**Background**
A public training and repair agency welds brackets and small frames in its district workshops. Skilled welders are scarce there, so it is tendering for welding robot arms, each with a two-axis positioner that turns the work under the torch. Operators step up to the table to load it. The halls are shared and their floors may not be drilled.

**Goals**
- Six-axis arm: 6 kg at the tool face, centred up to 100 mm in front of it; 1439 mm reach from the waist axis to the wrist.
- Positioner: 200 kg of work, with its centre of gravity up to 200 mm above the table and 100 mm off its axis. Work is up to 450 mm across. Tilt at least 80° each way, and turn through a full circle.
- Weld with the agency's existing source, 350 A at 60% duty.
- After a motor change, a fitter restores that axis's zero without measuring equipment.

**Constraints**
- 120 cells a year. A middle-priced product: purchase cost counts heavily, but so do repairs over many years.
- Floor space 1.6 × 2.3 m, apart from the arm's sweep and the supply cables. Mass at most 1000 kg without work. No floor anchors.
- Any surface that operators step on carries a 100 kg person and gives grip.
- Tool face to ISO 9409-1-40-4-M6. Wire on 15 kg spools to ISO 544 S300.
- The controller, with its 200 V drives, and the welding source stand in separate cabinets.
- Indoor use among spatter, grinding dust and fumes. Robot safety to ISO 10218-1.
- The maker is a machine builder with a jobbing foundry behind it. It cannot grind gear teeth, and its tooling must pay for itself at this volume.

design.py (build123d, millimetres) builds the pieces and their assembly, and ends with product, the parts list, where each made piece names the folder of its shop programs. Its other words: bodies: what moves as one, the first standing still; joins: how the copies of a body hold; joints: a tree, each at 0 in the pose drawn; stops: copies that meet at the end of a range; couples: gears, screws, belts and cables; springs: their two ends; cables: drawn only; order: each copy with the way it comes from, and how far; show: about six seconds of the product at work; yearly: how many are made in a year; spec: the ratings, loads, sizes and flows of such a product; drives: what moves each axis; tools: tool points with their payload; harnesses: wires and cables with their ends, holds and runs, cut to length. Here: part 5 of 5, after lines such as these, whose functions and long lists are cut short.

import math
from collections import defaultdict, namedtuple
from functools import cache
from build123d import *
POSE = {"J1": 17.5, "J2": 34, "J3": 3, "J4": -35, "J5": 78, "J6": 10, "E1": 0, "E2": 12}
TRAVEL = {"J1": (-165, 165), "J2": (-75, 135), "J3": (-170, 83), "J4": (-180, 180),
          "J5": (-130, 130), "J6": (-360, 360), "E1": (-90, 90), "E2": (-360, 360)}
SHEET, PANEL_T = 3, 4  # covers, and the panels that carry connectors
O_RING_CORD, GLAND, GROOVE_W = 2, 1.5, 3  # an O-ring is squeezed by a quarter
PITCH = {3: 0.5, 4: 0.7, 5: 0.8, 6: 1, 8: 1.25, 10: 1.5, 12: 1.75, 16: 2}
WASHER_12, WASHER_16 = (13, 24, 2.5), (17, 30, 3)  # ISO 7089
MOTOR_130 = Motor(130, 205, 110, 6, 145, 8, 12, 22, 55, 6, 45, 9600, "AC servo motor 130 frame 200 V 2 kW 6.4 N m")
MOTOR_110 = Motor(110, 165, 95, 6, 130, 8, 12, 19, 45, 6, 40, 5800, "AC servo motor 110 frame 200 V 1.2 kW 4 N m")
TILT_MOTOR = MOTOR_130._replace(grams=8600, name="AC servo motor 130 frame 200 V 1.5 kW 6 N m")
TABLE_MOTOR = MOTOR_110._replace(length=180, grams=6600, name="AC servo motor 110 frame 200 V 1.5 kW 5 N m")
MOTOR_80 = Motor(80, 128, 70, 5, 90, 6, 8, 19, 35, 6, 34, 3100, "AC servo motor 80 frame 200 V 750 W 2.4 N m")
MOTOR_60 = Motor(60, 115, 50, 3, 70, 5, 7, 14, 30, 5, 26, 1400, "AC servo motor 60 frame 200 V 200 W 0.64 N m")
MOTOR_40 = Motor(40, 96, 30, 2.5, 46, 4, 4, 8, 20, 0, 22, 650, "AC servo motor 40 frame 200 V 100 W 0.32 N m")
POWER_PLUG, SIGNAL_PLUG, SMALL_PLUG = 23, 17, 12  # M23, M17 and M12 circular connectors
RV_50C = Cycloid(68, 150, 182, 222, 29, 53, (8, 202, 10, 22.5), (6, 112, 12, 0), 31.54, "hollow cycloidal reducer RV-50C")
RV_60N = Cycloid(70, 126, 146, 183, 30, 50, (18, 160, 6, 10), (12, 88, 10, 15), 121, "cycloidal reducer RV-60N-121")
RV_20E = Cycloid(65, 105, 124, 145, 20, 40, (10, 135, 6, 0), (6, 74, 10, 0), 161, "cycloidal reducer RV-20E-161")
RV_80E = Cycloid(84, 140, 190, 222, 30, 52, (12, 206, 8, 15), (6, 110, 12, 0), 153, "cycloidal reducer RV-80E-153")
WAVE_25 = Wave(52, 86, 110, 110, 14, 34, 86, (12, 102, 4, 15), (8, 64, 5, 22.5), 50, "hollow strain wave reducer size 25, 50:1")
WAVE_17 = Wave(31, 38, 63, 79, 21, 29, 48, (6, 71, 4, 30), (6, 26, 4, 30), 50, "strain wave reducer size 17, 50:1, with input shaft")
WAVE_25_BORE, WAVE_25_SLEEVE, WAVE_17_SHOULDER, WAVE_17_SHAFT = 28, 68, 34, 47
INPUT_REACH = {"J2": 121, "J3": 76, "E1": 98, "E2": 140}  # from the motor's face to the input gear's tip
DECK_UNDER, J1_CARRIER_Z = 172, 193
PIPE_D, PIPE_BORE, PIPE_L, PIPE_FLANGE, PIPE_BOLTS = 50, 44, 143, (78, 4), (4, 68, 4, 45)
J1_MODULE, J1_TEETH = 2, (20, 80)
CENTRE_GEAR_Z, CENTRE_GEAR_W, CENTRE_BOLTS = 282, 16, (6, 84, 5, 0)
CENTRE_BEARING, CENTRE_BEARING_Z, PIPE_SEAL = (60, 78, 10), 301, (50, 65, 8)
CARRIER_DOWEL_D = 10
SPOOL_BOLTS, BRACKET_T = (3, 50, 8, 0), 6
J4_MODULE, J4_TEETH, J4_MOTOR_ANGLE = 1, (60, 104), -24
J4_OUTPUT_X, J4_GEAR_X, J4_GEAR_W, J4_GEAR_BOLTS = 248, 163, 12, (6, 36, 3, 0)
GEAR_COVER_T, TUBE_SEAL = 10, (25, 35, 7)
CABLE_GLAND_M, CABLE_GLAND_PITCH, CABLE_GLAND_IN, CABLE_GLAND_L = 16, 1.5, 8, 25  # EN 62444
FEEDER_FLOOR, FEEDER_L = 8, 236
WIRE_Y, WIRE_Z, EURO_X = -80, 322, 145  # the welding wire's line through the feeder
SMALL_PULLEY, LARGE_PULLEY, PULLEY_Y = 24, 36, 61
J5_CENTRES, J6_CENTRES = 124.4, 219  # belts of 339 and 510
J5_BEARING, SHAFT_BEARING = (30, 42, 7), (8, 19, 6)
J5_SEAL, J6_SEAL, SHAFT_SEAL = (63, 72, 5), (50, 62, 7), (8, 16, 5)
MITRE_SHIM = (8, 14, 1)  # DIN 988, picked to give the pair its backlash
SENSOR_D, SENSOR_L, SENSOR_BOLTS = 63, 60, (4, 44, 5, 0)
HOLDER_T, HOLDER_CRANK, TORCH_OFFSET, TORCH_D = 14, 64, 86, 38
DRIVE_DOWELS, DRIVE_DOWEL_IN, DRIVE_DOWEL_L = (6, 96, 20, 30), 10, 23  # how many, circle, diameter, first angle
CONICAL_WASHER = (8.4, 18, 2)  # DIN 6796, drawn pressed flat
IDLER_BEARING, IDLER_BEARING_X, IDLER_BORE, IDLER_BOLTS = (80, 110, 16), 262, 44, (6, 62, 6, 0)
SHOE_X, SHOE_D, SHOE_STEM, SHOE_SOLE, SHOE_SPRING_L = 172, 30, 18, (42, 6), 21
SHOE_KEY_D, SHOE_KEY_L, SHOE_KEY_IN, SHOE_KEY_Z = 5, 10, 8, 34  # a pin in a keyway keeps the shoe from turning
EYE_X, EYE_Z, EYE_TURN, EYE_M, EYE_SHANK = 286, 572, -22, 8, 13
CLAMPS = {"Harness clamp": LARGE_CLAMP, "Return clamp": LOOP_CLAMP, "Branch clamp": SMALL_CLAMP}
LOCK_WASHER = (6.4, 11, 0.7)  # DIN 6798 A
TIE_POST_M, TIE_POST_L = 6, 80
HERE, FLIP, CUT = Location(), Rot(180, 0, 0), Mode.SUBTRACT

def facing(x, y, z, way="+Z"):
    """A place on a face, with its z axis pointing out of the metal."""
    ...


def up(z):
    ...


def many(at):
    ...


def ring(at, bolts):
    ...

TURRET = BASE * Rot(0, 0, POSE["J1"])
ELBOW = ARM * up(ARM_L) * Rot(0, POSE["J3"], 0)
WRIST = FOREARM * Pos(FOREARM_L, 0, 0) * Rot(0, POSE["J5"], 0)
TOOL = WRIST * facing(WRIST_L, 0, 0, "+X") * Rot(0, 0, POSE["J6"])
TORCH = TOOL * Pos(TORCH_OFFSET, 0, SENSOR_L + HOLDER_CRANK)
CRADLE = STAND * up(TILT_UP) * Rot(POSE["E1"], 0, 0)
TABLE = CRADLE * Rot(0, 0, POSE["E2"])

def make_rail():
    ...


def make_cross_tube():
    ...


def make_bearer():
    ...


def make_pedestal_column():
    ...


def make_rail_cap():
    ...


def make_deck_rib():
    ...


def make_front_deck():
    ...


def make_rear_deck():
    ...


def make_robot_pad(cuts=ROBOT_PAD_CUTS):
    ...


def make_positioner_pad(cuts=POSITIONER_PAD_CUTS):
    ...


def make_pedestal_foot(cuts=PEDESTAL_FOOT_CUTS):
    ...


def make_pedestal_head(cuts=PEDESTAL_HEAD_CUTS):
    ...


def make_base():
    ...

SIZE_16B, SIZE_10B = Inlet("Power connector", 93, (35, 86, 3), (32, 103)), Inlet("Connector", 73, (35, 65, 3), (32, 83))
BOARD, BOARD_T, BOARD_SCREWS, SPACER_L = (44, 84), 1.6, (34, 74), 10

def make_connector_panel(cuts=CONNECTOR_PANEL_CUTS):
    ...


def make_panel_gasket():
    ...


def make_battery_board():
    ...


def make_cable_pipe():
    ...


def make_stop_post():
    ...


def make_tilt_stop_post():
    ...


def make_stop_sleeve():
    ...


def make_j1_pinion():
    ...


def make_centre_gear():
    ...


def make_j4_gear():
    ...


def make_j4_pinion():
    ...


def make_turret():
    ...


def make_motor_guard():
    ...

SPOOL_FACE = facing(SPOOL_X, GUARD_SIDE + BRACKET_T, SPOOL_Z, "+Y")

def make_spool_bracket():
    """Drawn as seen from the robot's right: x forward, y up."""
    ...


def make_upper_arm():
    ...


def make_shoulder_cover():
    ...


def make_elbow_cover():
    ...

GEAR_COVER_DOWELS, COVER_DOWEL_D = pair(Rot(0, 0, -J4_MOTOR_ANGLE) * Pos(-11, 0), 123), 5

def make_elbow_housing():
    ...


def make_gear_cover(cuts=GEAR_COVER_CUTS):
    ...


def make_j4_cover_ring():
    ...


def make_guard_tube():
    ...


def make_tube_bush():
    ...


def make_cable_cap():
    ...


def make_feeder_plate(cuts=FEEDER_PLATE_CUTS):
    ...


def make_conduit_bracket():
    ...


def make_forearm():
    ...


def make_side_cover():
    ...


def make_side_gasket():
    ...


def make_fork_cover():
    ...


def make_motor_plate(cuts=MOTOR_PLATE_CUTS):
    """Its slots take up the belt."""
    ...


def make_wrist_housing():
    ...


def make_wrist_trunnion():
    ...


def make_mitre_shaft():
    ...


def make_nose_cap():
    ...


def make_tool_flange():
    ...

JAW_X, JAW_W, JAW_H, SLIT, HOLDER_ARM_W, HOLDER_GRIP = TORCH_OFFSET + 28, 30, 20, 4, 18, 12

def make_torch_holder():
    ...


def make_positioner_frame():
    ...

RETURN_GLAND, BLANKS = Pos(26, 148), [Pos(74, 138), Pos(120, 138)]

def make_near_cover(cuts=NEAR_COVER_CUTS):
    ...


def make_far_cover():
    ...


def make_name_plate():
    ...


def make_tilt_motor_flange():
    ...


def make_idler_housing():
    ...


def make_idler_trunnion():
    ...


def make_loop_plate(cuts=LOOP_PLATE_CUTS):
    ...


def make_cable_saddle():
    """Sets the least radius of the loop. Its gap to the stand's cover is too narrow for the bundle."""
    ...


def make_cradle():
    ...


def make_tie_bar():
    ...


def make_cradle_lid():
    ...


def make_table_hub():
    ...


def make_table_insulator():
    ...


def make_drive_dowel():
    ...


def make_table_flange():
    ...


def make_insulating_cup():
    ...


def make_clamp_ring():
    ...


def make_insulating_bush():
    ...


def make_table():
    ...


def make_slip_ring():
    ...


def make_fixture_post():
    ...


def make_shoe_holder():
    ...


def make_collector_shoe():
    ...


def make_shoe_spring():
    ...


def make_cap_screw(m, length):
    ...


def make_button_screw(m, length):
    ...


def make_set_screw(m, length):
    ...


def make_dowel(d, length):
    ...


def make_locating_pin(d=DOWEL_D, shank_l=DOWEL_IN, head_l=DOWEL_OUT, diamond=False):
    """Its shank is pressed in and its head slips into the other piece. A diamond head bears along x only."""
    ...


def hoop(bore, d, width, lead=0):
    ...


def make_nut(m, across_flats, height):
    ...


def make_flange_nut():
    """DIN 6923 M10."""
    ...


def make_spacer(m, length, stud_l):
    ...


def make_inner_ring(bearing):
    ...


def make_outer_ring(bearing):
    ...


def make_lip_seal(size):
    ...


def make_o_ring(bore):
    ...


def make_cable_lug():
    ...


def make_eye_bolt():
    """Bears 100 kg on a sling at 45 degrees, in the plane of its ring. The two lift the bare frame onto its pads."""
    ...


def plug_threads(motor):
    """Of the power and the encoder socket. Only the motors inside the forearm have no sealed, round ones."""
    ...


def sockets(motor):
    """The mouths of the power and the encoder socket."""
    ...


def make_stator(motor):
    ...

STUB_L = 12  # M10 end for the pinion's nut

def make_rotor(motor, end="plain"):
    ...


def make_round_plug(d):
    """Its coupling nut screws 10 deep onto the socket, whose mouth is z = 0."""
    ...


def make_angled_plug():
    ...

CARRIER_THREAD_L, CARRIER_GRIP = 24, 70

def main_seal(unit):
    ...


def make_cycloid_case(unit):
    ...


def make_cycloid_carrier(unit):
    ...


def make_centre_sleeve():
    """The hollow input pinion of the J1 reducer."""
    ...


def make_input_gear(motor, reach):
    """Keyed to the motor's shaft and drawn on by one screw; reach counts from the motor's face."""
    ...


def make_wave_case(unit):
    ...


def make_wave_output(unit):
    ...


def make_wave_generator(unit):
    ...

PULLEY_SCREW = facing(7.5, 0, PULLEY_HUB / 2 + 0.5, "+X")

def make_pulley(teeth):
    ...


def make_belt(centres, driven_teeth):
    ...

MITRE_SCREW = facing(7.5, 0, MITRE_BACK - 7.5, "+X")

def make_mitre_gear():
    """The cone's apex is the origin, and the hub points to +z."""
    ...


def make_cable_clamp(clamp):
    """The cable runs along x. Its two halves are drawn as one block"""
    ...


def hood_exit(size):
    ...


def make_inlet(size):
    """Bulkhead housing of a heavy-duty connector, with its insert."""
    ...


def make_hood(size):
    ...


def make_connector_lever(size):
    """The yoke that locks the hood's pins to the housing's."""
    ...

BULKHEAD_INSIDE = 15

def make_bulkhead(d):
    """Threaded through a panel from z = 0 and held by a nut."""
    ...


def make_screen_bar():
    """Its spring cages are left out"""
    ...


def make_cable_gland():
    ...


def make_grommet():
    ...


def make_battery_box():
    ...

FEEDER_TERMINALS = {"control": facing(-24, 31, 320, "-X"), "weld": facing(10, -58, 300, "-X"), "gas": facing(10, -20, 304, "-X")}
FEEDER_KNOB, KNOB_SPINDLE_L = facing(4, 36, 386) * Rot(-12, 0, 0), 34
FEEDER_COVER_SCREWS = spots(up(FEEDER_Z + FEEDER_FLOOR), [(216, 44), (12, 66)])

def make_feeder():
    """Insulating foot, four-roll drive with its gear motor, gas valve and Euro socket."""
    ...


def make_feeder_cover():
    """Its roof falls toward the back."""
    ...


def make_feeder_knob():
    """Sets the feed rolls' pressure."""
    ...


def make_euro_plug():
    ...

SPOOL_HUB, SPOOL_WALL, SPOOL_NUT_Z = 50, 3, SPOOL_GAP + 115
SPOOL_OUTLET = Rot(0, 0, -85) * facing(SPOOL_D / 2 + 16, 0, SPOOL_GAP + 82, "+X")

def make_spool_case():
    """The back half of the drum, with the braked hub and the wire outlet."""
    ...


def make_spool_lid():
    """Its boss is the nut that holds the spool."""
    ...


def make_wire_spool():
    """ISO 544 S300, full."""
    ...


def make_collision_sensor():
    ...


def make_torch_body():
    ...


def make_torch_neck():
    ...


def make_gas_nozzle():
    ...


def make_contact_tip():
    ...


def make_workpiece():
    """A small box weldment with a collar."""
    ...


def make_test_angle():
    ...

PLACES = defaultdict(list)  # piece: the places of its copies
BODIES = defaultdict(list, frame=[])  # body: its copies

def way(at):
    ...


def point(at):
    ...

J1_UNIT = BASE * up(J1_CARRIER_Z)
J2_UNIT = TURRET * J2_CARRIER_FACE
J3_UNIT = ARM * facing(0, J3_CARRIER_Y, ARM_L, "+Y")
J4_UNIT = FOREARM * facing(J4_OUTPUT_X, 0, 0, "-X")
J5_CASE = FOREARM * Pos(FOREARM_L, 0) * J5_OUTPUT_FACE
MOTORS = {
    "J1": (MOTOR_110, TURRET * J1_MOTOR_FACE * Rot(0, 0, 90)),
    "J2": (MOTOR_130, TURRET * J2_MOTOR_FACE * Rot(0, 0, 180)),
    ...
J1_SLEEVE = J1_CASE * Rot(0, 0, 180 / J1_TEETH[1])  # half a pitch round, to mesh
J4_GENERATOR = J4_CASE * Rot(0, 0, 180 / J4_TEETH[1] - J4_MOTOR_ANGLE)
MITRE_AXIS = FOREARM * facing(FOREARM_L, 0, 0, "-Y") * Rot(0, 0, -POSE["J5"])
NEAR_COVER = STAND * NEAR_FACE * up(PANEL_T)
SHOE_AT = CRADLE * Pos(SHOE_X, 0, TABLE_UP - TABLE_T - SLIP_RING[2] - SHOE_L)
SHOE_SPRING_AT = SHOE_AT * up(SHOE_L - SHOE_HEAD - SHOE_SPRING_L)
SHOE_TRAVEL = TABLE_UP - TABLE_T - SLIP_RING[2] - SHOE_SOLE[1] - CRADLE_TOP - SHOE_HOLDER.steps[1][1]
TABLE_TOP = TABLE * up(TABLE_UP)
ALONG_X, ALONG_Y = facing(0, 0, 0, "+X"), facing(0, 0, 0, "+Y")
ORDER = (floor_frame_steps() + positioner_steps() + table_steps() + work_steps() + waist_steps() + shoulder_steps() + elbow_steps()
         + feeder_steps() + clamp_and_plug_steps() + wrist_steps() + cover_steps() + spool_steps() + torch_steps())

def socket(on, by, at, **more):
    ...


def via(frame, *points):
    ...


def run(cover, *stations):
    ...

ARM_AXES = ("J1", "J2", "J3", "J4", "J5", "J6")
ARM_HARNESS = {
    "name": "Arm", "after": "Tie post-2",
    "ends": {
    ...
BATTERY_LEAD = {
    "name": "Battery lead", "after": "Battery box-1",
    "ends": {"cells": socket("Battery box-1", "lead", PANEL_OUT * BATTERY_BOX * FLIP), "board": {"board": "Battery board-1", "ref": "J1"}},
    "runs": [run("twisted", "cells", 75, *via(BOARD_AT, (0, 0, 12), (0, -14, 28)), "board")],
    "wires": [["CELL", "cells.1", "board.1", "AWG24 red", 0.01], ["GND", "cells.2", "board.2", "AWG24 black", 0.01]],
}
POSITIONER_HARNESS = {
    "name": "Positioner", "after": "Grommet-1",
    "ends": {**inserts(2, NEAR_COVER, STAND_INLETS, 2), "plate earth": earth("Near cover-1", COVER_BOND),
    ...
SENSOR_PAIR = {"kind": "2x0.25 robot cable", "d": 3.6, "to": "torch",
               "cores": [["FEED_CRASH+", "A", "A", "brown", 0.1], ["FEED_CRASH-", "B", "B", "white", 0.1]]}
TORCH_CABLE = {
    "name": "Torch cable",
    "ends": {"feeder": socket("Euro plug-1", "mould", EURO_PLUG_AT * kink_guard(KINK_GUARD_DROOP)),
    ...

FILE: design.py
SENSOR_LEAD = {
    "name": "Sensor lead",
    "ends": {"sensor": socket("Collision sensor-1", "lead", TOOL * Rot(0, 0, -35) * facing(SENSOR_D / 2, 0, SENSOR_L - 7, "+X")),
             "torch": socket("Torch body-1", "mould", TORCH * Rot(0, 0, 50) * facing(-TORCH_D / 2 - 3, 0, JAW_H / 2 + 9, "-X"))},
    "runs": [run("", "sensor", 125, *via(TOOL, (42, -28, 66), (46, -26, 105), (56, -32, 136)), "torch")],
    "cables": [{**SENSOR_PAIR, "from": "sensor"}],
}


def trailing(name, kind, d, start, length, points, heading):
    """A cable that runs off across the floor to its cabinet."""
    return {"name": name, "ends": {"plug": start, "cabinet": {"by": "open", "at": list(points[-1]), "out": [-v for v in heading]}},
            "runs": [run("", "plug", length, *via(HERE, *points[:-1]), "cabinet")], "cables": [{"kind": kind, "d": d, "from": "plug", "to": "cabinet"}]}


def hood(size, number):
    return socket(f"{size.name} housing-{number}", "heavy-duty", PLACES[f"{size.name} hood"][number - 1] * hood_exit(size),
                  drawn=f"{size.name} hood-{number}", keyed="coding pins")


TRAILING_CABLES = [
    trailing("Robot power", "motor cable, 35 cores", 18, hood(SIZE_16B, 1), 1080, [(85, 365, 350), (125, 540, 190), (175, 760, 14), (282, 1180, 10)], (0.28, 0.96, 0)),
    trailing("Robot signal", "screened encoder cable, 15 pairs", 14, hood(SIZE_10B, 1), 1125, [(40, 370, 320), (80, 560, 110), (140, 760, 10), (255, 1190, 8)], (0.28, 0.96, 0)),
    trailing("Positioner power", "motor cable, 11 cores", 12, hood(SIZE_16B, 2), 810,
             [(425, -1305, 98), (522, -1237, 92), (623, -1107, 104), (715, -1075, 88), (770, -1000, 20), (765, -800, 7)], (0, 1, 0)),
    trailing("Positioner signal", "screened encoder cable, 6 pairs", 9, hood(SIZE_10B, 2), 735,
             [(420, -1238, 98), (484, -1193, 90), (590, -1095, 90), (708, -1040, 86), (745, -970, 20), (742, -800, 6)], (0, 1, 0)),
    trailing("Work lead", "welding cable 70 mm2", 16, socket("Welding socket-2", "mould", NEAR_COVER * RETURN_GLAND * up(26)), 820,
             [(430, -1175, 205), (519, -1140, 112), (620, -1135, 112), (715, -1130, 88), (795, -1040, 16), (790, -800, 9)], (0, 1, 0)),
]
HARNESSES = [ARM_HARNESS, BATTERY_LEAD, POSITIONER_HARNESS, TORCH_CABLE, SENSOR_LEAD, *TRAILING_CABLES]

# The liner that leads the welding wire from the spool to the feeder. It hangs in one sag, 1.4 m long; J2 and J3 part its ends by 1.2 m at most.
WIRE_OUTLET = TURRET * SPOOL_FACE * SPOOL_OUTLET
WIRE_CONDUIT = {"d": 24, "finish": "#85858a plastic", "through": [
    [body, point(frame * Pos(*p)), way(frame * Location(Plane(p, z_dir=heading)))] for body, frame, p, heading in (
        ("elbow", ELBOW, (-8, WIRE_Y, WIRE_Z), (-1, 0, 0)), ("elbow", ELBOW, (-160, -24, 230), (-0.3, 0.6, -0.7)),
        ("elbow", ELBOW, (-44, 148, 42), (0.75, 0.4, -0.5)), ("turret", TURRET, (478, 260, 772), (-0.6, 0.4, -0.7)),
        ("turret", TURRET, (120, 326, 672), (-1, 0.1, -0.15)),
        ("turret", WIRE_OUTLET, (0, 0, 0), (0, 0, -1)))]}

# ================================================================ Bill of materials
YELLOW, ORANGE, LEMON, BLACK = "#eeb400 paint", "#f5a800 paint", "#f0dc3c plastic", "#17151a paint"
S235, C45, IRON, A356, AL6061 = "mild steel S235", "steel C45", "cast iron", "aluminium A356", "aluminium 6061-T6"
GEAR_STEEL, LAMINATE, STEEL, ZINC, DARK = "alloy steel 42CrMo4", "phenolic laminate", "steel", "zinc steel", "blackened steel"
# The robot pad's top is coated with gritted epoxy round its milled seat, which is masked.
MADE = [
    (S235, BLACK, ["Rail", "Cross tube", "Bearer", "Deck rib", "Rail cap", "Front deck", "Rear deck", "Robot pad", "Positioner pad",
                   "Pedestal foot", "Pedestal column", "Pedestal head", "Feeder plate"]),
    ("structural steel S355", BLACK, ["Conduit bracket"]),
    ("rubber", "black rubber", ["Panel gasket", "Side gasket"]),
    (S235, ORANGE, ["Connector panel", "Shoulder cover", "Elbow cover", "Fork cover"]),
    (S235, YELLOW, ["Near cover", "Far cover", "Name plate", "Cradle lid", "Tilt motor flange"]),
    (S235, ZINC, ["Spool bracket", "Motor plate", "Tie bar", "Loop plate", "Clamp ring"]),
    (S235, "#4a4648 blackened steel", ["Table"]),
    (IRON, ORANGE, ["Base"]),
    (IRON, YELLOW, ["Positioner frame", "Cradle"]),
    (A356, ORANGE, ["Turret", "Motor guard", "Upper arm", "Elbow housing", "Forearm", "Side cover", "Wrist housing"]),
    (AL6061, ORANGE, ["Gear cover", "J4 cover ring"]),
    (AL6061, "black anodised aluminium", ["Nose cap", "Cable cap"]),
    (A356, "aluminium", ["Torch holder"]),
    (GEAR_STEEL, STEEL, ["J1 pinion", "Centre gear", "J4 pinion", "J4 gear", "Mitre shaft"]),
    (GEAR_STEEL, DARK, ["Tilt stop post"]),
    (C45, DARK, ["Cable pipe", "Guard tube", "Wrist trunnion", "Tool flange", "Idler trunnion", "Idler housing", "Table hub", "Table flange",
                 "Stop post", "Fixture post"]),
    ("TPU", "#d8b878 rubber", ["Stop sleeve"]),
    (LAMINATE, "brown plastic", ["Table insulator", "Insulating cup", "Insulating bush", "Drive dowel", "Shoe holder"]),
    ("acetal (POM)", "white plastic", ["Tube bush"]),
    ("PA12", "black plastic", ["Cable saddle"]),
    ("brass C360", "brass", ["Collector shoe"]),
    ("copper", "copper", ["Slip ring"]),
    ("spring steel", STEEL, ["Shoe spring"]),
    ("FR4", "green plastic", ["Battery board"]),
]
PIECES = {name: {"folder": name.lower().replace(" ", "_"), "material": material, "finish": finish} for material, finish, names in MADE for name in names}


def threads(places, d, depth, pitch=None, male=False):
    """Threads that run from each place along its z axis."""
    return [{"male": male, "d": d, "pitch": pitch or PITCH[d], "from": point(at), "to": point(at * up(depth))} for at in many(places)]


def buy(name, what, finish=STEEL, grams=None, tapped_holes=None, **more):
    PIECES[name] = {"bought": what, "finish": finish, **({"grams": grams} if grams else {}), **({"threads": tapped_holes} if tapped_holes else {}), **more}


for name in PLACES:
    if " screw M" in name:
        standard = {"Cap": "ISO4762", "Button": "ISO7380", "Set": "ISO4026"}[name.split()[0]]
        buy(name, f"{standard} {name.split()[-1]}", ZINC if "Button" in name else DARK)
    if name.startswith("O-ring"):
        buy(name, f"ORING {name.split()[-1]}x{O_RING_CORD}", "black rubber", material="rubber NBR")

for axis, (motor, _) in MOTORS.items():
    what = f"{motor.name}, with shaft seal, 24 V brake and absolute encoder"
    mouths = [t for mouth, d in zip(sockets(motor), plug_threads(motor)) for t in threads(mouth, d, -10, 1, True)]
    buy(f"{axis} motor", what, BLACK, round(0.8 * motor.grams), mouths)
    shaft_end = threads(up(-motor.shaft_l), 10, -STUB_L, male=True) if axis == "J1" else threads(up(-motor.shaft_l), 5, 14)
    buy(f"{axis} rotor", what, STEEL, round(0.2 * motor.grams), shaft_end if motor.frame >= 80 else None)

for axis, rv, case_grams, carrier_grams in (("J1", RV_50C, 6200, 7400), ("J2", RV_60N, 3800, 4800), ("J3", RV_20E, 1900, 2550),
                                            ("E1", RV_80E, 5600, 7200), ("E2", RV_80E, 5600, 7200)):
    holes = [] if rv is RV_80E else threads(ring(HERE, rv.carrier_bolts), rv.carrier_bolts[2], CARRIER_THREAD_L)
    buy(f"{axis} reducer case", rv.name, DARK, case_grams, threads(ring(up(rv.z0), rv.case_bolts), 6, rv.z1 - rv.z0) if rv is RV_60N else None)
    buy(f"{axis} reducer carrier", rv.name, STEEL, carrier_grams, holes + (threads(ring(HERE, PIPE_BOLTS), 4, 9) if rv is RV_50C else []))
    buy(f"{axis} main seal", "radial shaft seal {}x{}x{}".format(*main_seal(rv)), "black rubber", material="rubber NBR")
    if rv is not RV_50C:
        buy(f"{axis} input gear", rv.name, STEEL, 280)
buy("J1 centre sleeve", RV_50C.name, STEEL, 1000, threads(ring(up(CENTRE_GEAR_Z - J1_CARRIER_Z), CENTRE_BOLTS), 5, -12))

for axis, wave, grams in (("J4", WAVE_25, (1000, 750, 350)), ("J5", WAVE_17, (480, 180, 19)), ("J6", WAVE_17, (480, 180, 19))):
    buy(f"{axis} reducer case", wave.name, DARK, grams[0])
    buy(f"{axis} reducer output", wave.name, STEEL, grams[1], threads(ring(HERE, wave.output_bolts), wave.output_bolts[2], 13))
    buy(f"{axis} wave generator", wave.name, STEEL, grams[2], threads(ring(up(WAVE_25_SLEEVE), J4_GEAR_BOLTS), 3, -9) if wave is WAVE_25 else None)

# Both rings of the centre bearing are pressed, so it has the greater clearance C3.
for name, what in (("Centre bearing", "deep groove ball bearing 6812-C3, 60x78x10"), ("J5 bearing", "deep groove ball bearing 6806-2RS, 30x42x7"),
                   ("Idler bearing", "deep groove ball bearing 6916-2RS, 80x110x16"), ("Shaft bearing", "deep groove ball bearing 698-2RS, 8x19x6")):
    buy(f"{name} outer ring", what)
    buy(f"{name} inner ring", what)
for name, size in (("Pipe seal", PIPE_SEAL), ("Tube seal", TUBE_SEAL), ("J5 seal", J5_SEAL), ("J6 seal", J6_SEAL), ("Shaft seal", SHAFT_SEAL)):
    buy(name, "radial shaft seal {}x{}x{}".format(*size), "black rubber", material="rubber NBR")
for teeth in (SMALL_PULLEY, LARGE_PULLEY):
    buy(f"Pulley {teeth}", f"timing pulley HTD 3M, {teeth} teeth, bore 8", "aluminium", None, threads(PULLEY_SCREW * up(1), 3, -5), material=AL6061)
buy("J5 belt", "timing belt HTD 339-3M-6", "black rubber", material="rubber CR")
buy("J6 belt", "timing belt HTD 510-3M-6", "black rubber", material="rubber CR")
buy("Mitre gear", "hardened mitre bevel gear, module 1.5, 20 teeth, bore 8", STEEL, None, threads(MITRE_SCREW * up(1.5), 3, -5))
buy("Pinion nut", "flange nut DIN 6923 M10", DARK, None, threads(HERE, 10, 10))
buy("Conical washer", "conical washer DIN 6796, 8.4x18x2", DARK)
buy("Carrier washer", "ISO7089 M12", ZINC)
buy("Foot washer", "ISO7089 M16", ZINC)
buy("Mitre shim", "shim ring DIN 988 {}x{}x{}".format(*MITRE_SHIM))
buy("Nut", "ISO4032 M6", ZINC)
buy("Earth lock washer", "serrated lock washer DIN 6798 A 6.4", ZINC)  # drawn without its teeth
buy("Grease plug", "ISO4026 M6x6", ZINC)
buy("Key pin", f"ISO2338 {SHOE_KEY_D}x{SHOE_KEY_L}")
buy("Cover dowel", "hardened locating pin, shank 5 p6, round head 5 f6")
buy("Cover diamond pin", "hardened locating pin, shank 5 p6, diamond head 5 f6")
buy("Carrier dowel", "hardened locating pin, shank 10 p6, diamond head 10 f6")  # the carrier's spigot centres it; the pin only clocks it
buy("Dowel", "hardened locating pin, shank 12 p6, round head 12 f6")
buy("Diamond pin", "hardened locating pin, shank 12 p6, diamond head 12 f6")
buy("Eye bolt", "lifting eye bolt DIN 580 M8", YELLOW, 60, threads(HERE, EYE_M, -EYE_SHANK, male=True))
buy("Board spacer", "hexagon spacer M3x10, male-female", "brass", 2, threads(HERE, 3, -PANEL_T, male=True) + threads(up(SPACER_L), 3, -7))
buy("Cable lug", "tubular cable lug 95 mm2 M8, tinned copper", ZINC, 40)
buy("Tie post", "hexagon spacer M6x80, male-female", ZINC, 54, threads(HERE, TIE_POST_M, -8, male=True))
for name, size in CLAMPS.items():
    buy(name, f"split cable clamp DIN 3015-1, group {size.group}, bore {size.bore}", "black plastic", material="PP")
buy("Grommet", "cable grommet 40 x 3, bore 14", "black rubber", material="rubber NBR")
buy("Cable gland", f"GLAND M{CABLE_GLAND_M}", "black plastic", material="PA6")
buy("Screen bar", "earth terminal bar, 7 spring cages", "brass", 40)
for part, finish, grams in (("housing", "#9a9a96 paint", (240, 150)), ("hood", "#9a9a96 paint", (340, 240)), ("lever", ZINC, (60, 50))):
    buy(f"{SIZE_16B.name} {part}", "heavy-duty connector 16B, modular, leading PE, 9 pins 40 A and 29 pins 10 A 250 V", finish, grams[0])
    buy(f"{SIZE_10B.name} {part}", "heavy-duty connector 10B, 42 pins 10 A 250 V", finish, grams[1])
for name, what, d, grams in (("Power plug", "M23 power plug, 6 pins 28 A", POWER_PLUG, 110), ("Encoder plug", "M17 signal plug, 7 pins", SIGNAL_PLUG, 55),
                             ("Angled power plug", "M12 power plug, angled, 5 pins and PE, 8 A 630 V", SMALL_PLUG, 30),
                             ("Angled encoder plug", "M12 signal plug, angled, 8 pins", SMALL_PLUG, 25),
                             ("Feeder plug", "M23 signal plug, 12 pins 8 A", POWER_PLUG, 100)):
    buy(name, f"{what}, IP67", "black plastic", grams, threads(HERE, d, -10, 1))
for name, what, d, finish, grams in (("Welding socket", "insulated welding cable bulkhead 400 A", 24, "black plastic", 140),
                                     ("Gas union", "bulkhead union for 6 mm hose", 14, "brass", 35)):
    buy(name, what, finish, grams, threads(HERE, d, -BULKHEAD_INSIDE, 1.5, True))
    buy(f"{name} nut", f"lock nut M{d}x1.5", finish, None, threads(HERE, d, 5, 1.5))
buy("Battery box", "battery box with one lithium C cell ER26500, 3.6 V, and 0.5 A fuse", "black plastic", 90)
FEEDER_UNIT = "robot wire feeder, four rolls, 24 V 90 W gear motor with encoder and gas valve"
buy("Feeder", FEEDER_UNIT, "#25252a plastic", 4600, threads(facing(EURO_X, WIRE_Y, WIRE_Z, "+X"), 34, -12, 2, True)
    + threads(FEEDER_KNOB * up(-16), 8, 12 - KNOB_SPINDLE_L) + threads(FEEDER_COVER_SCREWS, 4, -FEEDER_FLOOR)
    + threads(FEEDER_TERMINALS["control"], POWER_PLUG, -10, 1, True))
buy("Feeder cover", FEEDER_UNIT, LEMON, 350)
buy("Feeder knob", FEEDER_UNIT, "#3a3a3a plastic", 70, threads(HERE, 8, -KNOB_SPINDLE_L, male=True))
buy("Euro plug", "Euro torch connector with kink guard", "#1d2a30 plastic", 260, threads(HERE, 34, -12, 2))
buy("Spool case", "wire spool enclosure with braked hub", "#222226 plastic", 1500,
    threads(ring(HERE, SPOOL_BOLTS), 8, 18) + threads(up(SPOOL_NUT_Z), SPOOL_HUB, 12, 3, True))
buy("Spool lid", "wire spool enclosure with braked hub", "#38363c plastic", 450, threads(up(SPOOL_NUT_Z), SPOOL_HUB, 13, 3))
buy("Wire spool", "welding wire ER70S-6 1.2 mm, 15 kg spool", "copper", 15700)
buy("Collision sensor", "torch collision sensor with insulating flange, 24 V break contact", "black plastic", 520, threads(ring(up(SENSOR_L), SENSOR_BOLTS), 5, -12))
for name, finish, grams in (("Torch body", "black plastic", 420), ("Torch neck", "chrome", 380), ("Gas nozzle", "#6b6250 paint", 70), ("Contact tip", "copper", 20)):
    buy(name, "gas-cooled robot MIG torch 350 A, 45 degree neck", finish, grams)
buy("Workpiece", "workpiece: box weldment", "#7a3c38 paint", 2300, prop=True)
buy("Test angle", "workpiece: angle steel 40x40x5", "#5a382c paint", 580, prop=True)

# MAG fillet welds; the deck's two sheets butt over a cross tube and are stitched to the rails and, from below, to the ribs
WELDS = ([(f"Cross tube-{k}", f"Rail-{n}") for k in (1, 2, 3, 4) for n in (1, 2)]
         + [(f"Bearer-{2 * bay + k}", f"Cross tube-{2 * bay + n}") for bay in (0, 1) for k in (1, 2) for n in (1, 2)]
         + [(f"Rail cap-{k}", f"Rail-{n}") for k, n in ((1, 1), (2, 2), (3, 2), (4, 1))]
         + [(f"{sheet} deck-1", f"Rail-{n}") for sheet in ("Front", "Rear") for n in (1, 2)]
         + [(f"Deck rib-{k}", f"Cross tube-{n}") for k in range(1, 7) for n in ((1, 2) if k < 3 else (3, 4))]
         + [("Rear deck-1" if k < 3 else "Front deck-1", f"Deck rib-{k}") for k in range(1, 7)]
         + [("Robot pad-1", "Bearer-1"), ("Robot pad-1", "Bearer-2"), ("Positioner pad-1", "Bearer-3"), ("Positioner pad-2", "Bearer-4"),
            ("Pedestal column-1", "Pedestal foot-1"), ("Pedestal head-1", "Pedestal column-1")])
PRESSED = ([(f"{axis} main seal-1", f"{axis} reducer case-1") for axis in ("J1", "J2", "J3", "E1", "E2")]
           + [("Stop sleeve-1", "Tilt stop post-1"), ("Tilt stop post-1", "Positioner frame-1")]
           + [(f"Stop sleeve-{k + 1}", f"Stop post-{k}") for k in (1, 2, 3)]
           + [(f"Stop post-{k}", link) for k, link in enumerate(("Base-1", "Upper arm-1", "Upper arm-1"), 1)]
           + [(f"{pin}-{k}", seat_in) for n, pin in enumerate(("Dowel", "Diamond pin"), 1)
              for k, seat_in in enumerate(("Robot pad-1", f"Positioner pad-{n}", "Pedestal head-1", "Table flange-1"), 1)]
           + [(f"Shaft bearing outer ring-{k}", "Wrist trunnion-1") for k in (1, 2)]
           + [(f"Cover {pin}-1", "Elbow housing-1") for pin in ("dowel", "diamond pin")]
           + [(f"Drive dowel-{k + 1}", seat_in) for k in range(DRIVE_DOWELS[0]) for seat_in in ("Table hub-1", "Table flange-1")]
           + [(f"Tube bush-{k}", "Guard tube-1") for k in (1, 2)]
           + [("Pipe seal-1", "Turret-1"), ("Tube seal-1", "Gear cover-1"), ("J5 seal-1", "Wrist housing-1"), ("J6 seal-1", "Nose cap-1"),
              ("Shaft seal-1", "Wrist trunnion-1"), ("Carrier dowel-1", "Base-1"), ("Key pin-1", "Collector shoe-1"),
              ("Centre bearing outer ring-1", "Turret-1"), ("Centre bearing inner ring-1", "Centre gear-1"),
              ("J5 bearing inner ring-1", "Wrist trunnion-1"), ("Idler bearing inner ring-1", "Idler trunnion-1"), ("Shoe holder-1", "Cradle-1")])


def hinge(name, on, moves, at):
    ends = {"range": [end - POSE[name] for end in TRAVEL[name]]} if name in TRAVEL else {}
    return {"name": name, "type": "hinge", "on": on, "moves": moves, "at": point(at), "axis": way(at), **ends}


def reduced(follows, drive, ratio, fast, slow):
    return {"follows": follows, "drive": drive, "ratio": ratio, "between": [f"{fast}-1", f"{slow}-1"], "unit": True}


def drive(axis, rated, peak, speed, **more):
    return {"joint": axis, "by": [f"{axis} motor-1", f"{axis} rotor-1"], "rated": rated, "peak": peak, "speed": speed, "brake": True, **more}


def arm_at(*angles):
    return dict(zip(ARM_AXES, angles))


def placed(name, piece):
    return [at * piece for at in PLACES[name]]


if __name__ == "__main__":
    assembly = Compound(children=[
        *placed("Rail", make_rail()),  # Rail
        *placed("Cross tube", make_cross_tube()),  # Cross tube
        *placed("Bearer", make_bearer()),  # Bearer
        *placed("Deck rib", make_deck_rib()),  # Deck rib
        *placed("Rail cap", make_rail_cap()),  # Rail cap
        *placed("Robot pad", make_robot_pad()),  # Robot pad
        *placed("Positioner pad", make_positioner_pad()),  # Positioner pad
        *placed("Front deck", make_front_deck()),  # Front deck
        *placed("Rear deck", make_rear_deck()),  # Rear deck
        *placed("Pedestal foot", make_pedestal_foot()),  # Pedestal foot
        *placed("Pedestal column", make_pedestal_column()),  # Pedestal column
        *placed("Pedestal head", make_pedestal_head()),  # Pedestal head
        *placed("Dowel", make_locating_pin()),  # Dowel
        *placed("Diamond pin", make_locating_pin(diamond=True)),  # Diamond pin
        *placed("E2 reducer case", make_cycloid_case(RV_80E)),  # E2 reducer case
        *placed("E2 reducer carrier", make_cycloid_carrier(RV_80E)),  # E2 reducer carrier
        *placed("E2 main seal", make_lip_seal(main_seal(RV_80E))),  # E2 main seal
        *placed("Table hub", make_table_hub()),  # Table hub
        *placed("O-ring 129", make_o_ring(129)),  # O-ring 129
        *placed("Cradle", make_cradle()),  # Cradle
        *placed("Grease plug", make_set_screw(6, 6)),  # Grease plug
        *placed("O-ring 186", make_o_ring(186)),  # O-ring 186
        *placed("Cradle lid", make_cradle_lid()),  # Cradle lid
        *placed("E2 input gear", make_input_gear(TABLE_MOTOR, INPUT_REACH["E2"])),  # E2 input gear
        *placed("E2 motor", make_stator(TABLE_MOTOR)),  # E2 motor
        *placed("E2 rotor", make_rotor(TABLE_MOTOR, "tapped")),  # E2 rotor
        *placed("O-ring 95", make_o_ring(95)),  # O-ring 95
        *placed("Shoe holder", make_shoe_holder()),  # Shoe holder
        *placed("Shoe spring", make_shoe_spring()),  # Shoe spring
        *placed("Collector shoe", make_collector_shoe()),  # Collector shoe
        *placed("Key pin", make_dowel(SHOE_KEY_D, SHOE_KEY_L)),  # Key pin
        *placed("Tie bar", make_tie_bar()),  # Tie bar
        *placed("Tilt motor flange", make_tilt_motor_flange()),  # Tilt motor flange
        *placed("Idler trunnion", make_idler_trunnion()),  # Idler trunnion
        *placed("Idler bearing outer ring", make_outer_ring(IDLER_BEARING)),  # Idler bearing outer ring
        *placed("Idler bearing inner ring", make_inner_ring(IDLER_BEARING)),  # Idler bearing inner ring
        *placed("Positioner frame", make_positioner_frame()),  # Positioner frame
        *placed("Eye bolt", make_eye_bolt()),  # Eye bolt
        *placed("Earth lock washer", hoop(*LOCK_WASHER)),  # Earth lock washer
        *placed("E1 reducer case", make_cycloid_case(RV_80E)),  # E1 reducer case
        *placed("E1 reducer carrier", make_cycloid_carrier(RV_80E)),  # E1 reducer carrier
        *placed("E1 main seal", make_lip_seal(main_seal(RV_80E))),  # E1 main seal
        *placed("E1 input gear", make_input_gear(TILT_MOTOR, INPUT_REACH["E1"])),  # E1 input gear
        *placed("E1 motor", make_stator(TILT_MOTOR)),  # E1 motor
        *placed("E1 rotor", make_rotor(TILT_MOTOR, "tapped")),  # E1 rotor
        *placed("O-ring 110", make_o_ring(110)),  # O-ring 110
        *placed("Idler housing", make_idler_housing()),  # Idler housing
        *placed("Table insulator", make_table_insulator()),  # Table insulator
        *placed("Table", make_table()),  # Table
        *placed("Slip ring", make_slip_ring()),  # Slip ring
        *placed("Insulating bush", make_insulating_bush()),  # Insulating bush
        *placed("Drive dowel", make_drive_dowel()),  # Drive dowel
        *placed("Table flange", make_table_flange()),  # Table flange
        *placed("Insulating cup", make_insulating_cup()),  # Insulating cup
        *placed("Clamp ring", make_clamp_ring()),  # Clamp ring
        *placed("Conical washer", hoop(*CONICAL_WASHER)),  # Conical washer
        *placed("Test angle", make_test_angle()),  # Test angle
        *placed("Fixture post", make_fixture_post()),  # Fixture post
        *placed("Workpiece", make_workpiece()),  # Workpiece
        *placed("J1 reducer case", make_cycloid_case(RV_50C)),  # J1 reducer case
        *placed("J1 reducer carrier", make_cycloid_carrier(RV_50C)),  # J1 reducer carrier
        *placed("J1 centre sleeve", make_centre_sleeve()),  # J1 centre sleeve
        *placed("J1 main seal", make_lip_seal(main_seal(RV_50C))),  # J1 main seal
        *placed("Centre gear", make_centre_gear()),  # Centre gear
        *placed("Centre bearing outer ring", make_outer_ring(CENTRE_BEARING)),  # Centre bearing outer ring
        *placed("Centre bearing inner ring", make_inner_ring(CENTRE_BEARING)),  # Centre bearing inner ring
        *placed("Base", make_base()),  # Base
        *placed("Tilt stop post", make_tilt_stop_post()),  # Tilt stop post
        *placed("Stop post", make_stop_post()),  # Stop post
        *placed("Stop sleeve", make_stop_sleeve()),  # Stop sleeve
        *placed("O-ring 8", make_o_ring(8)),  # O-ring 8
        *placed("Carrier dowel", make_locating_pin(CARRIER_DOWEL_D, 10, 10, diamond=True)),  # Carrier dowel
        *placed("Carrier washer", hoop(*WASHER_12)),  # Carrier washer
        *placed("Foot washer", hoop(*WASHER_16)),  # Foot washer
        *placed("Harness clamp", make_cable_clamp(CLAMPS["Harness clamp"])),  # Harness clamp
        *placed("Turret", make_turret()),  # Turret
        *placed("Pipe seal", make_lip_seal(PIPE_SEAL)),  # Pipe seal
        *placed("O-ring 178", make_o_ring(178)),  # O-ring 178
        *placed("O-ring 50", make_o_ring(50)),  # O-ring 50
        *placed("Cable pipe", make_cable_pipe()),  # Cable pipe
        *placed("Branch clamp", make_cable_clamp(CLAMPS["Branch clamp"])),  # Branch clamp
        *placed("J1 pinion", make_j1_pinion()),  # J1 pinion
        *placed("Pinion nut", make_flange_nut()),  # Pinion nut
        *placed("J1 motor", make_stator(MOTOR_110)),  # J1 motor
        *placed("J1 rotor", make_rotor(MOTOR_110, "stub")),  # J1 rotor
        *placed("Upper arm", make_upper_arm()),  # Upper arm
        *placed("Motor guard", make_motor_guard()),  # Motor guard
        *placed("O-ring 103", make_o_ring(103)),  # O-ring 103
        *placed("O-ring 142", make_o_ring(142)),  # O-ring 142
        *placed("J2 reducer case", make_cycloid_case(RV_60N)),  # J2 reducer case
        *placed("J2 reducer carrier", make_cycloid_carrier(RV_60N)),  # J2 reducer carrier
        *placed("J2 main seal", make_lip_seal(main_seal(RV_60N))),  # J2 main seal
        *placed("Shoulder cover", make_shoulder_cover()),  # Shoulder cover
        *placed("J2 input gear", make_input_gear(MOTOR_130, INPUT_REACH["J2"])),  # J2 input gear
        *placed("J2 motor", make_stator(MOTOR_130)),  # J2 motor
        *placed("J2 rotor", make_rotor(MOTOR_130, "tapped")),  # J2 rotor
        *placed("Gear cover", make_gear_cover()),  # Gear cover
        *placed("J4 cover ring", make_j4_cover_ring()),  # J4 cover ring
        *placed("Tube seal", make_lip_seal(TUBE_SEAL)),  # Tube seal
        *placed("J4 motor", make_stator(MOTOR_60)),  # J4 motor
        *placed("J4 rotor", make_rotor(MOTOR_60)),  # J4 rotor
        *placed("J4 pinion", make_j4_pinion()),  # J4 pinion
        *placed("Elbow housing", make_elbow_housing()),  # Elbow housing
        *placed("Cover dowel", make_locating_pin(COVER_DOWEL_D, 10, 6)),  # Cover dowel
        *placed("Cover diamond pin", make_locating_pin(COVER_DOWEL_D, 10, 6, diamond=True)),  # Cover diamond pin
        *placed("O-ring 120", make_o_ring(120)),  # O-ring 120
        *placed("O-ring 82", make_o_ring(82)),  # O-ring 82
        *placed("J3 reducer case", make_cycloid_case(RV_20E)),  # J3 reducer case
        *placed("J3 reducer carrier", make_cycloid_carrier(RV_20E)),  # J3 reducer carrier
        *placed("J3 main seal", make_lip_seal(main_seal(RV_20E))),  # J3 main seal
        *placed("J4 reducer case", make_wave_case(WAVE_25)),  # J4 reducer case
        *placed("J4 reducer output", make_wave_output(WAVE_25)),  # J4 reducer output
        *placed("J4 wave generator", make_wave_generator(WAVE_25)),  # J4 wave generator
        *placed("J4 gear", make_j4_gear()),  # J4 gear
        *placed("O-ring 28", make_o_ring(28)),  # O-ring 28
        *placed("Guard tube", make_guard_tube()),  # Guard tube
        *placed("Tube bush", make_tube_bush()),  # Tube bush
        *placed("Cable cap", make_cable_cap()),  # Cable cap
        *placed("Cable gland", make_cable_gland()),  # Cable gland
        *placed("Cable lug", make_cable_lug()),  # Cable lug
        *placed("Tie post", make_spacer(TIE_POST_M, TIE_POST_L, 8)),  # Tie post
        *placed("Elbow cover", make_elbow_cover()),  # Elbow cover
        *placed("J3 input gear", make_input_gear(MOTOR_80, INPUT_REACH["J3"])),  # J3 input gear
        *placed("J3 motor", make_stator(MOTOR_80)),  # J3 motor
        *placed("J3 rotor", make_rotor(MOTOR_80, "tapped")),  # J3 rotor
        *placed("O-ring 70", make_o_ring(70)),  # O-ring 70
        *placed("Conduit bracket", make_conduit_bracket()),  # Conduit bracket
        *placed("Feeder plate", make_feeder_plate()),  # Feeder plate
        *placed("Feeder", make_feeder()),  # Feeder
        *placed("Feeder cover", make_feeder_cover()),  # Feeder cover
        *placed("Feeder knob", make_feeder_knob()),  # Feeder knob
        *placed("Euro plug", make_euro_plug()),  # Euro plug
        *placed("Loop plate", make_loop_plate()),  # Loop plate
        *placed("Cable saddle", make_cable_saddle()),  # Cable saddle
        *placed("Return clamp", make_cable_clamp(CLAMPS["Return clamp"])),  # Return clamp
        *placed("Power plug", make_round_plug(POWER_PLUG)),  # Power plug
        *placed("Encoder plug", make_round_plug(SIGNAL_PLUG)),  # Encoder plug
        *placed("Angled power plug", make_angled_plug()),  # Angled power plug
        *placed("Angled encoder plug", make_angled_plug()),  # Angled encoder plug
        *placed("Feeder plug", make_round_plug(POWER_PLUG)),  # Feeder plug
        *placed("J6 reducer case", make_wave_case(WAVE_17)),  # J6 reducer case
        *placed("J6 reducer output", make_wave_output(WAVE_17)),  # J6 reducer output
        *placed("J6 wave generator", make_wave_generator(WAVE_17)),  # J6 wave generator
        *placed("Mitre gear", make_mitre_gear()),  # Mitre gear
        *placed("Mitre shim", hoop(*MITRE_SHIM)),  # Mitre shim
        *placed("Wrist housing", make_wrist_housing()),  # Wrist housing
        *placed("J5 seal", make_lip_seal(J5_SEAL)),  # J5 seal
        *placed("O-ring 44", make_o_ring(44)),  # O-ring 44
        *placed("Nose cap", make_nose_cap()),  # Nose cap
        *placed("J6 seal", make_lip_seal(J6_SEAL)),  # J6 seal
        *placed("Tool flange", make_tool_flange()),  # Tool flange
        *placed("Wrist trunnion", make_wrist_trunnion()),  # Wrist trunnion
        *placed("Shaft seal", make_lip_seal(SHAFT_SEAL)),  # Shaft seal
        *placed("Shaft bearing outer ring", make_outer_ring(SHAFT_BEARING)),  # Shaft bearing outer ring
        *placed("Shaft bearing inner ring", make_inner_ring(SHAFT_BEARING)),  # Shaft bearing inner ring
        *placed("J5 bearing outer ring", make_outer_ring(J5_BEARING)),  # J5 bearing outer ring
        *placed("J5 bearing inner ring", make_inner_ring(J5_BEARING)),  # J5 bearing inner ring
        *placed("Mitre shaft", make_mitre_shaft()),  # Mitre shaft
        *placed("Forearm", make_forearm()),  # Forearm
        *placed("Fork cover", make_fork_cover()),  # Fork cover
        *placed("J5 reducer case", make_wave_case(WAVE_17)),  # J5 reducer case
        *placed("J5 reducer output", make_wave_output(WAVE_17)),  # J5 reducer output
        *placed("J5 wave generator", make_wave_generator(WAVE_17)),  # J5 wave generator
        *placed("Pulley 36", make_pulley(LARGE_PULLEY)),  # Pulley 36
        *placed("Pulley 24", make_pulley(SMALL_PULLEY)),  # Pulley 24
        *placed("J5 motor", make_stator(MOTOR_40)),  # J5 motor
        *placed("J5 rotor", make_rotor(MOTOR_40)),  # J5 rotor
        *placed("Motor plate", make_motor_plate()),  # Motor plate
        *placed("J6 motor", make_stator(MOTOR_40)),  # J6 motor
        *placed("J6 rotor", make_rotor(MOTOR_40)),  # J6 rotor
        *placed("J5 belt", make_belt(J5_CENTRES, LARGE_PULLEY)),  # J5 belt
        *placed("J6 belt", make_belt(J6_CENTRES, SMALL_PULLEY)),  # J6 belt
        *placed("Connector panel", make_connector_panel()),  # Connector panel
        *placed("Power connector housing", make_inlet(SIZE_16B)),  # Power connector housing
        *placed("Connector housing", make_inlet(SIZE_10B)),  # Connector housing
        *placed("Screen bar", make_screen_bar()),  # Screen bar
        *placed("Welding socket", make_bulkhead(24)),  # Welding socket
        *placed("Welding socket nut", make_nut(24, 30, 5)),  # Welding socket nut
        *placed("Gas union", make_bulkhead(14)),  # Gas union
        *placed("Gas union nut", make_nut(14, 19, 5)),  # Gas union nut
        *placed("Board spacer", make_spacer(3, SPACER_L, PANEL_T)),  # Board spacer
        *placed("Battery board", make_battery_board()),  # Battery board
        *placed("Battery box", make_battery_box()),  # Battery box

        *placed("Panel gasket", make_panel_gasket()),  # Panel gasket
        *placed("Near cover", make_near_cover()),  # Near cover
        *placed("Nut", make_nut(6, 10, 5.2)),  # Nut
        *placed("Name plate", make_name_plate()),  # Name plate
        *placed("Far cover", make_far_cover()),  # Far cover
        *placed("Grommet", make_grommet()),  # Grommet
        *placed("Power connector hood", make_hood(SIZE_16B)),  # Power connector hood
        *placed("Connector hood", make_hood(SIZE_10B)),  # Connector hood
        *placed("Power connector lever", make_connector_lever(SIZE_16B)),  # Power connector lever
        *placed("Connector lever", make_connector_lever(SIZE_10B)),  # Connector lever
        *placed("Side gasket", make_side_gasket()),  # Side gasket
        *placed("Side cover", make_side_cover()),  # Side cover
        *placed("Spool bracket", make_spool_bracket()),  # Spool bracket
        *placed("Spool case", make_spool_case()),  # Spool case
        *placed("Wire spool", make_wire_spool()),  # Wire spool
        *placed("Spool lid", make_spool_lid()),  # Spool lid
        *placed("Torch body", make_torch_body()),  # Torch body
        *placed("Torch neck", make_torch_neck()),  # Torch neck
        *placed("Gas nozzle", make_gas_nozzle()),  # Gas nozzle
        *placed("Contact tip", make_contact_tip()),  # Contact tip
        *placed("Torch holder", make_torch_holder()),  # Torch holder
        *placed("Collision sensor", make_collision_sensor()),  # Collision sensor
        *placed("Button screw M3x6", make_button_screw(3, 6)),  # Button screw M3x6
        *placed("Button screw M3x8", make_button_screw(3, 8)),  # Button screw M3x8
        *placed("Button screw M4x10", make_button_screw(4, 10)),  # Button screw M4x10
        *placed("Button screw M5x10", make_button_screw(5, 10)),  # Button screw M5x10
        *placed("Button screw M5x12", make_button_screw(5, 12)),  # Button screw M5x12
        *placed("Cap screw M3x12", make_cap_screw(3, 12)),  # Cap screw M3x12
        *placed("Cap screw M4x8", make_cap_screw(4, 8)),  # Cap screw M4x8
        *placed("Cap screw M4x10", make_cap_screw(4, 10)),  # Cap screw M4x10
        *placed("Cap screw M4x12", make_cap_screw(4, 12)),  # Cap screw M4x12
        *placed("Cap screw M4x14", make_cap_screw(4, 14)),  # Cap screw M4x14
        *placed("Cap screw M4x16", make_cap_screw(4, 16)),  # Cap screw M4x16
        *placed("Cap screw M4x20", make_cap_screw(4, 20)),  # Cap screw M4x20
        *placed("Cap screw M4x30", make_cap_screw(4, 30)),  # Cap screw M4x30
        *placed("Cap screw M4x40", make_cap_screw(4, 40)),  # Cap screw M4x40
        *placed("Cap screw M4x50", make_cap_screw(4, 50)),  # Cap screw M4x50
        *placed("Cap screw M5x16", make_cap_screw(5, 16)),  # Cap screw M5x16
        *placed("Cap screw M5x20", make_cap_screw(5, 20)),  # Cap screw M5x20
        *placed("Cap screw M5x25", make_cap_screw(5, 25)),  # Cap screw M5x25
        *placed("Cap screw M5x45", make_cap_screw(5, 45)),  # Cap screw M5x45
        *placed("Cap screw M6x10", make_cap_screw(6, 10)),  # Cap screw M6x10
        *placed("Cap screw M6x12", make_cap_screw(6, 12)),  # Cap screw M6x12
        *placed("Cap screw M6x14", make_cap_screw(6, 14)),  # Cap screw M6x14
        *placed("Cap screw M6x16", make_cap_screw(6, 16)),  # Cap screw M6x16
        *placed("Cap screw M6x20", make_cap_screw(6, 20)),  # Cap screw M6x20
        *placed("Cap screw M6x30", make_cap_screw(6, 30)),  # Cap screw M6x30
        *placed("Cap screw M6x35", make_cap_screw(6, 35)),  # Cap screw M6x35
        *placed("Cap screw M6x40", make_cap_screw(6, 40)),  # Cap screw M6x40
        *placed("Cap screw M6x45", make_cap_screw(6, 45)),  # Cap screw M6x45
        *placed("Cap screw M6x50", make_cap_screw(6, 50)),  # Cap screw M6x50
        *placed("Cap screw M8x20", make_cap_screw(8, 20)),  # Cap screw M8x20
        *placed("Cap screw M8x25", make_cap_screw(8, 25)),  # Cap screw M8x25
        *placed("Cap screw M8x30", make_cap_screw(8, 30)),  # Cap screw M8x30
        *placed("Cap screw M8x35", make_cap_screw(8, 35)),  # Cap screw M8x35
        *placed("Cap screw M8x40", make_cap_screw(8, 40)),  # Cap screw M8x40
        *placed("Cap screw M8x90", make_cap_screw(8, 90)),  # Cap screw M8x90
        *placed("Cap screw M10x20", make_cap_screw(10, 20)),  # Cap screw M10x20
        *placed("Cap screw M10x25", make_cap_screw(10, 25)),  # Cap screw M10x25
        *placed("Cap screw M10x35", make_cap_screw(10, 35)),  # Cap screw M10x35
        *placed("Cap screw M10x45", make_cap_screw(10, 45)),  # Cap screw M10x45
        *placed("Cap screw M10x60", make_cap_screw(10, 60)),  # Cap screw M10x60
        *placed("Cap screw M12x45", make_cap_screw(12, 45)),  # Cap screw M12x45
        *placed("Cap screw M12x90", make_cap_screw(12, 90)),  # Cap screw M12x90
        *placed("Cap screw M16x40", make_cap_screw(16, 40)),  # Cap screw M16x40
        *placed("Cap screw M16x45", make_cap_screw(16, 45)),  # Cap screw M16x45
        *placed("Set screw M3x4", make_set_screw(3, 4)),  # Set screw M3x4
        *placed("Set screw M4x8", make_set_screw(4, 8)),  # Set screw M4x8
        *placed("Set screw M6x6", make_set_screw(6, 6)),  # Set screw M6x6
        *placed("Set screw M10x10", make_set_screw(10, 10)),  # Set screw M10x10
    ])

product = {
    "name": "Arc welding robot with two-axis positioner",
    "yearly": 120,
    "pieces": PIECES,
    # Spool and feeder knob turn; each is listed with the link that carries it
    "bodies": dict(BODIES),
    "joins": ([[*two, "weld"] for two in WELDS] + [[*two, "press"] for two in PRESSED]
              + [["Torch body-1", "Torch holder-1", "clamp"], ["Grommet-1", "Far cover-1", "snap"]]),
    "joints": [
        hinge("J1", "frame", "turret", J1_UNIT),
        hinge("J2", "turret", "upper arm", J2_UNIT * FLIP),
        hinge("J3", "upper arm", "elbow", J3_UNIT),
        hinge("J4", "elbow", "forearm", J4_UNIT * FLIP),
        hinge("J5", "forearm", "wrist", WRIST * ALONG_Y),
        hinge("J6", "wrist", "flange", TOOL),
        hinge("E1", "frame", "cradle", CRADLE * ALONG_X),
        hinge("E2", "cradle", "table", TABLE),
        {"name": "shoe", "type": "slide", "on": "cradle", "moves": "shoe", "at": point(SHOE_AT), "axis": way(SHOE_AT), "range": [-SHOE_TRAVEL, 0]},
        hinge("J1 centre gear", "turret", "J1 centre gear", J1_SLEEVE),
        hinge("J4 gear", "elbow", "J4 gear", J4_GENERATOR),
        hinge("J5 generator", "forearm", "J5 generator", J5_CASE),
        hinge("J6 generator", "wrist", "J6 generator", WRIST * ALONG_X),
        hinge("mitre shaft", "wrist", "mitre shaft", MITRE_AXIS),
        *[hinge(f"{axis} rotor", body, f"{axis} rotor", MOTORS[axis][1] * (FLIP if axis in ("J5", "J6") else HERE))
          for axis, body in zip(MOTORS, ("turret", "turret", "elbow", "elbow", "forearm", "forearm", "frame", "cradle"))],
    ],
    "stops": [{"joint": "shoe", "at": -SHOE_TRAVEL, "between": ["Collector shoe-1", "Shoe holder-1"]},
              {"joint": "shoe", "at": 0, "between": ["Collector shoe-1", "Slip ring-1"]}],
    "springs": [{"copy": "Shoe spring-1", "from": ["cradle", point(SHOE_SPRING_AT)], "to": ["shoe", point(SHOE_SPRING_AT * up(SHOE_SPRING_L))]}],
    "couples": [
        reduced("J1 centre gear", "J1", -(RV_50C.ratio + 1), "J1 centre sleeve", "J1 reducer carrier"),
        {"follows": "J1 rotor", "drive": "J1 centre gear", "ratio": -J1_TEETH[1] / J1_TEETH[0], "between": ["J1 pinion-1", "Centre gear-1"]},
        reduced("J2 rotor", "J2", 1 - RV_60N.ratio, "J2 input gear", "J2 reducer case"),
        reduced("J3 rotor", "J3", -RV_20E.ratio, "J3 input gear", "J3 reducer carrier"),
        reduced("J4 gear", "J4", WAVE_25.ratio, "J4 wave generator", "J4 reducer output"),
        {"follows": "J4 rotor", "drive": "J4 gear", "ratio": -J4_TEETH[1] / J4_TEETH[0], "between": ["J4 pinion-1", "J4 gear-1"]},
        reduced("J5 generator", "J5", -WAVE_17.ratio, "J5 wave generator", "J5 reducer output"),
        {"follows": "J5 rotor", "drive": "J5 generator", "between": ["Pulley 24-2", "Pulley 36-1"], "belt": "J5 belt-1"},
        reduced("J6 generator", "J6", -WAVE_17.ratio, "J6 wave generator", "J6 reducer output"),
        # The mitre pair also turns J6 by a fiftieth of J5's move, which the controller takes off; that is left out here
        {"follows": "mitre shaft", "drive": "J6 generator", "ratio": -1, "between": ["Mitre gear-2", "Mitre gear-1"]},
        {"follows": "J6 rotor", "drive": "mitre shaft", "between": ["Pulley 24-3", "Pulley 24-1"], "belt": "J6 belt-1"},
        reduced("E1 rotor", "E1", -RV_80E.ratio, "E1 input gear", "E1 reducer carrier"),
        reduced("E2 rotor", "E2", -RV_80E.ratio, "E2 input gear", "E2 reducer carrier"),
    ],
    # At most the lesser of the reducer's rating and the motor's torque times ratio and efficiency (cycloidal 0.8, strain wave 0.7)
    "drives": [drive("J1", 400, 1200, 175), drive("J2", 600, 1500, 175), drive("J3", 167, 412, 185), drive("J4", 33, 98, 330),
               drive("J5", 16, 34, 360), drive("J6", 11, 33, 600, **{"with": "J5"}), drive("E1", 730, 1960, 70), drive("E2", 610, 1830, 70)],
    # The 2 kg of torch, holder and sensor are part of the 6 kg; here they count besides
    "tools": [{"on": "Tool flange-1", "at": point(TOOL), "payload_kg": 6}, {"on": "Table-1", "at": point(TABLE_TOP), "payload_kg": 200}],
    "order": ORDER,
    "harnesses": HARNESSES,
    "cables": [WIRE_CONDUIT],
    "show": [
        {"move": arm_at(-20, -22, -12, 35, -36, -30), "seconds": 0.9},
        {"move": {"J1": -40, "E1": -45, "E2": -180}, "seconds": 1.2},
        {"move": {**arm_at(-24.7, 17.6, -46.8, 35, 4.2, -4.2), "E1": 0, "E2": -360}, "seconds": 1.2},
        {"move": arm_at(-27.2, 17.7, -25.5, 35, -17.2, -6.7), "seconds": 0.6},
        {"move": arm_at(-27, 8.7, -10.2, 35, -23.5, -6.5), "seconds": 0.9, "steady": True},
        {"move": arm_at(-26.7, 0.9, 2.4, 35, -28.3, -6.2), "seconds": 0.9, "steady": True},
        {"move": arm_at(-24, -4, -13.5, 35, -8, -3.5), "seconds": 0.5},
        {"move": arm_at(4, -3, -2, 0, 0, 0), "seconds": 0.7},
        {"move": arm_at(0, 0, 0, 0, 0, 0), "seconds": 0.3},
    ],
    # The volts are the drives'; the 24, 5 and 3.6 V rails are listed with the wiring
    "spec": {"volts": 200, "grams": 858000},  # an estimate: arm 150, positioner 285, frame and pedestal 393, welding gear 30 kg
}
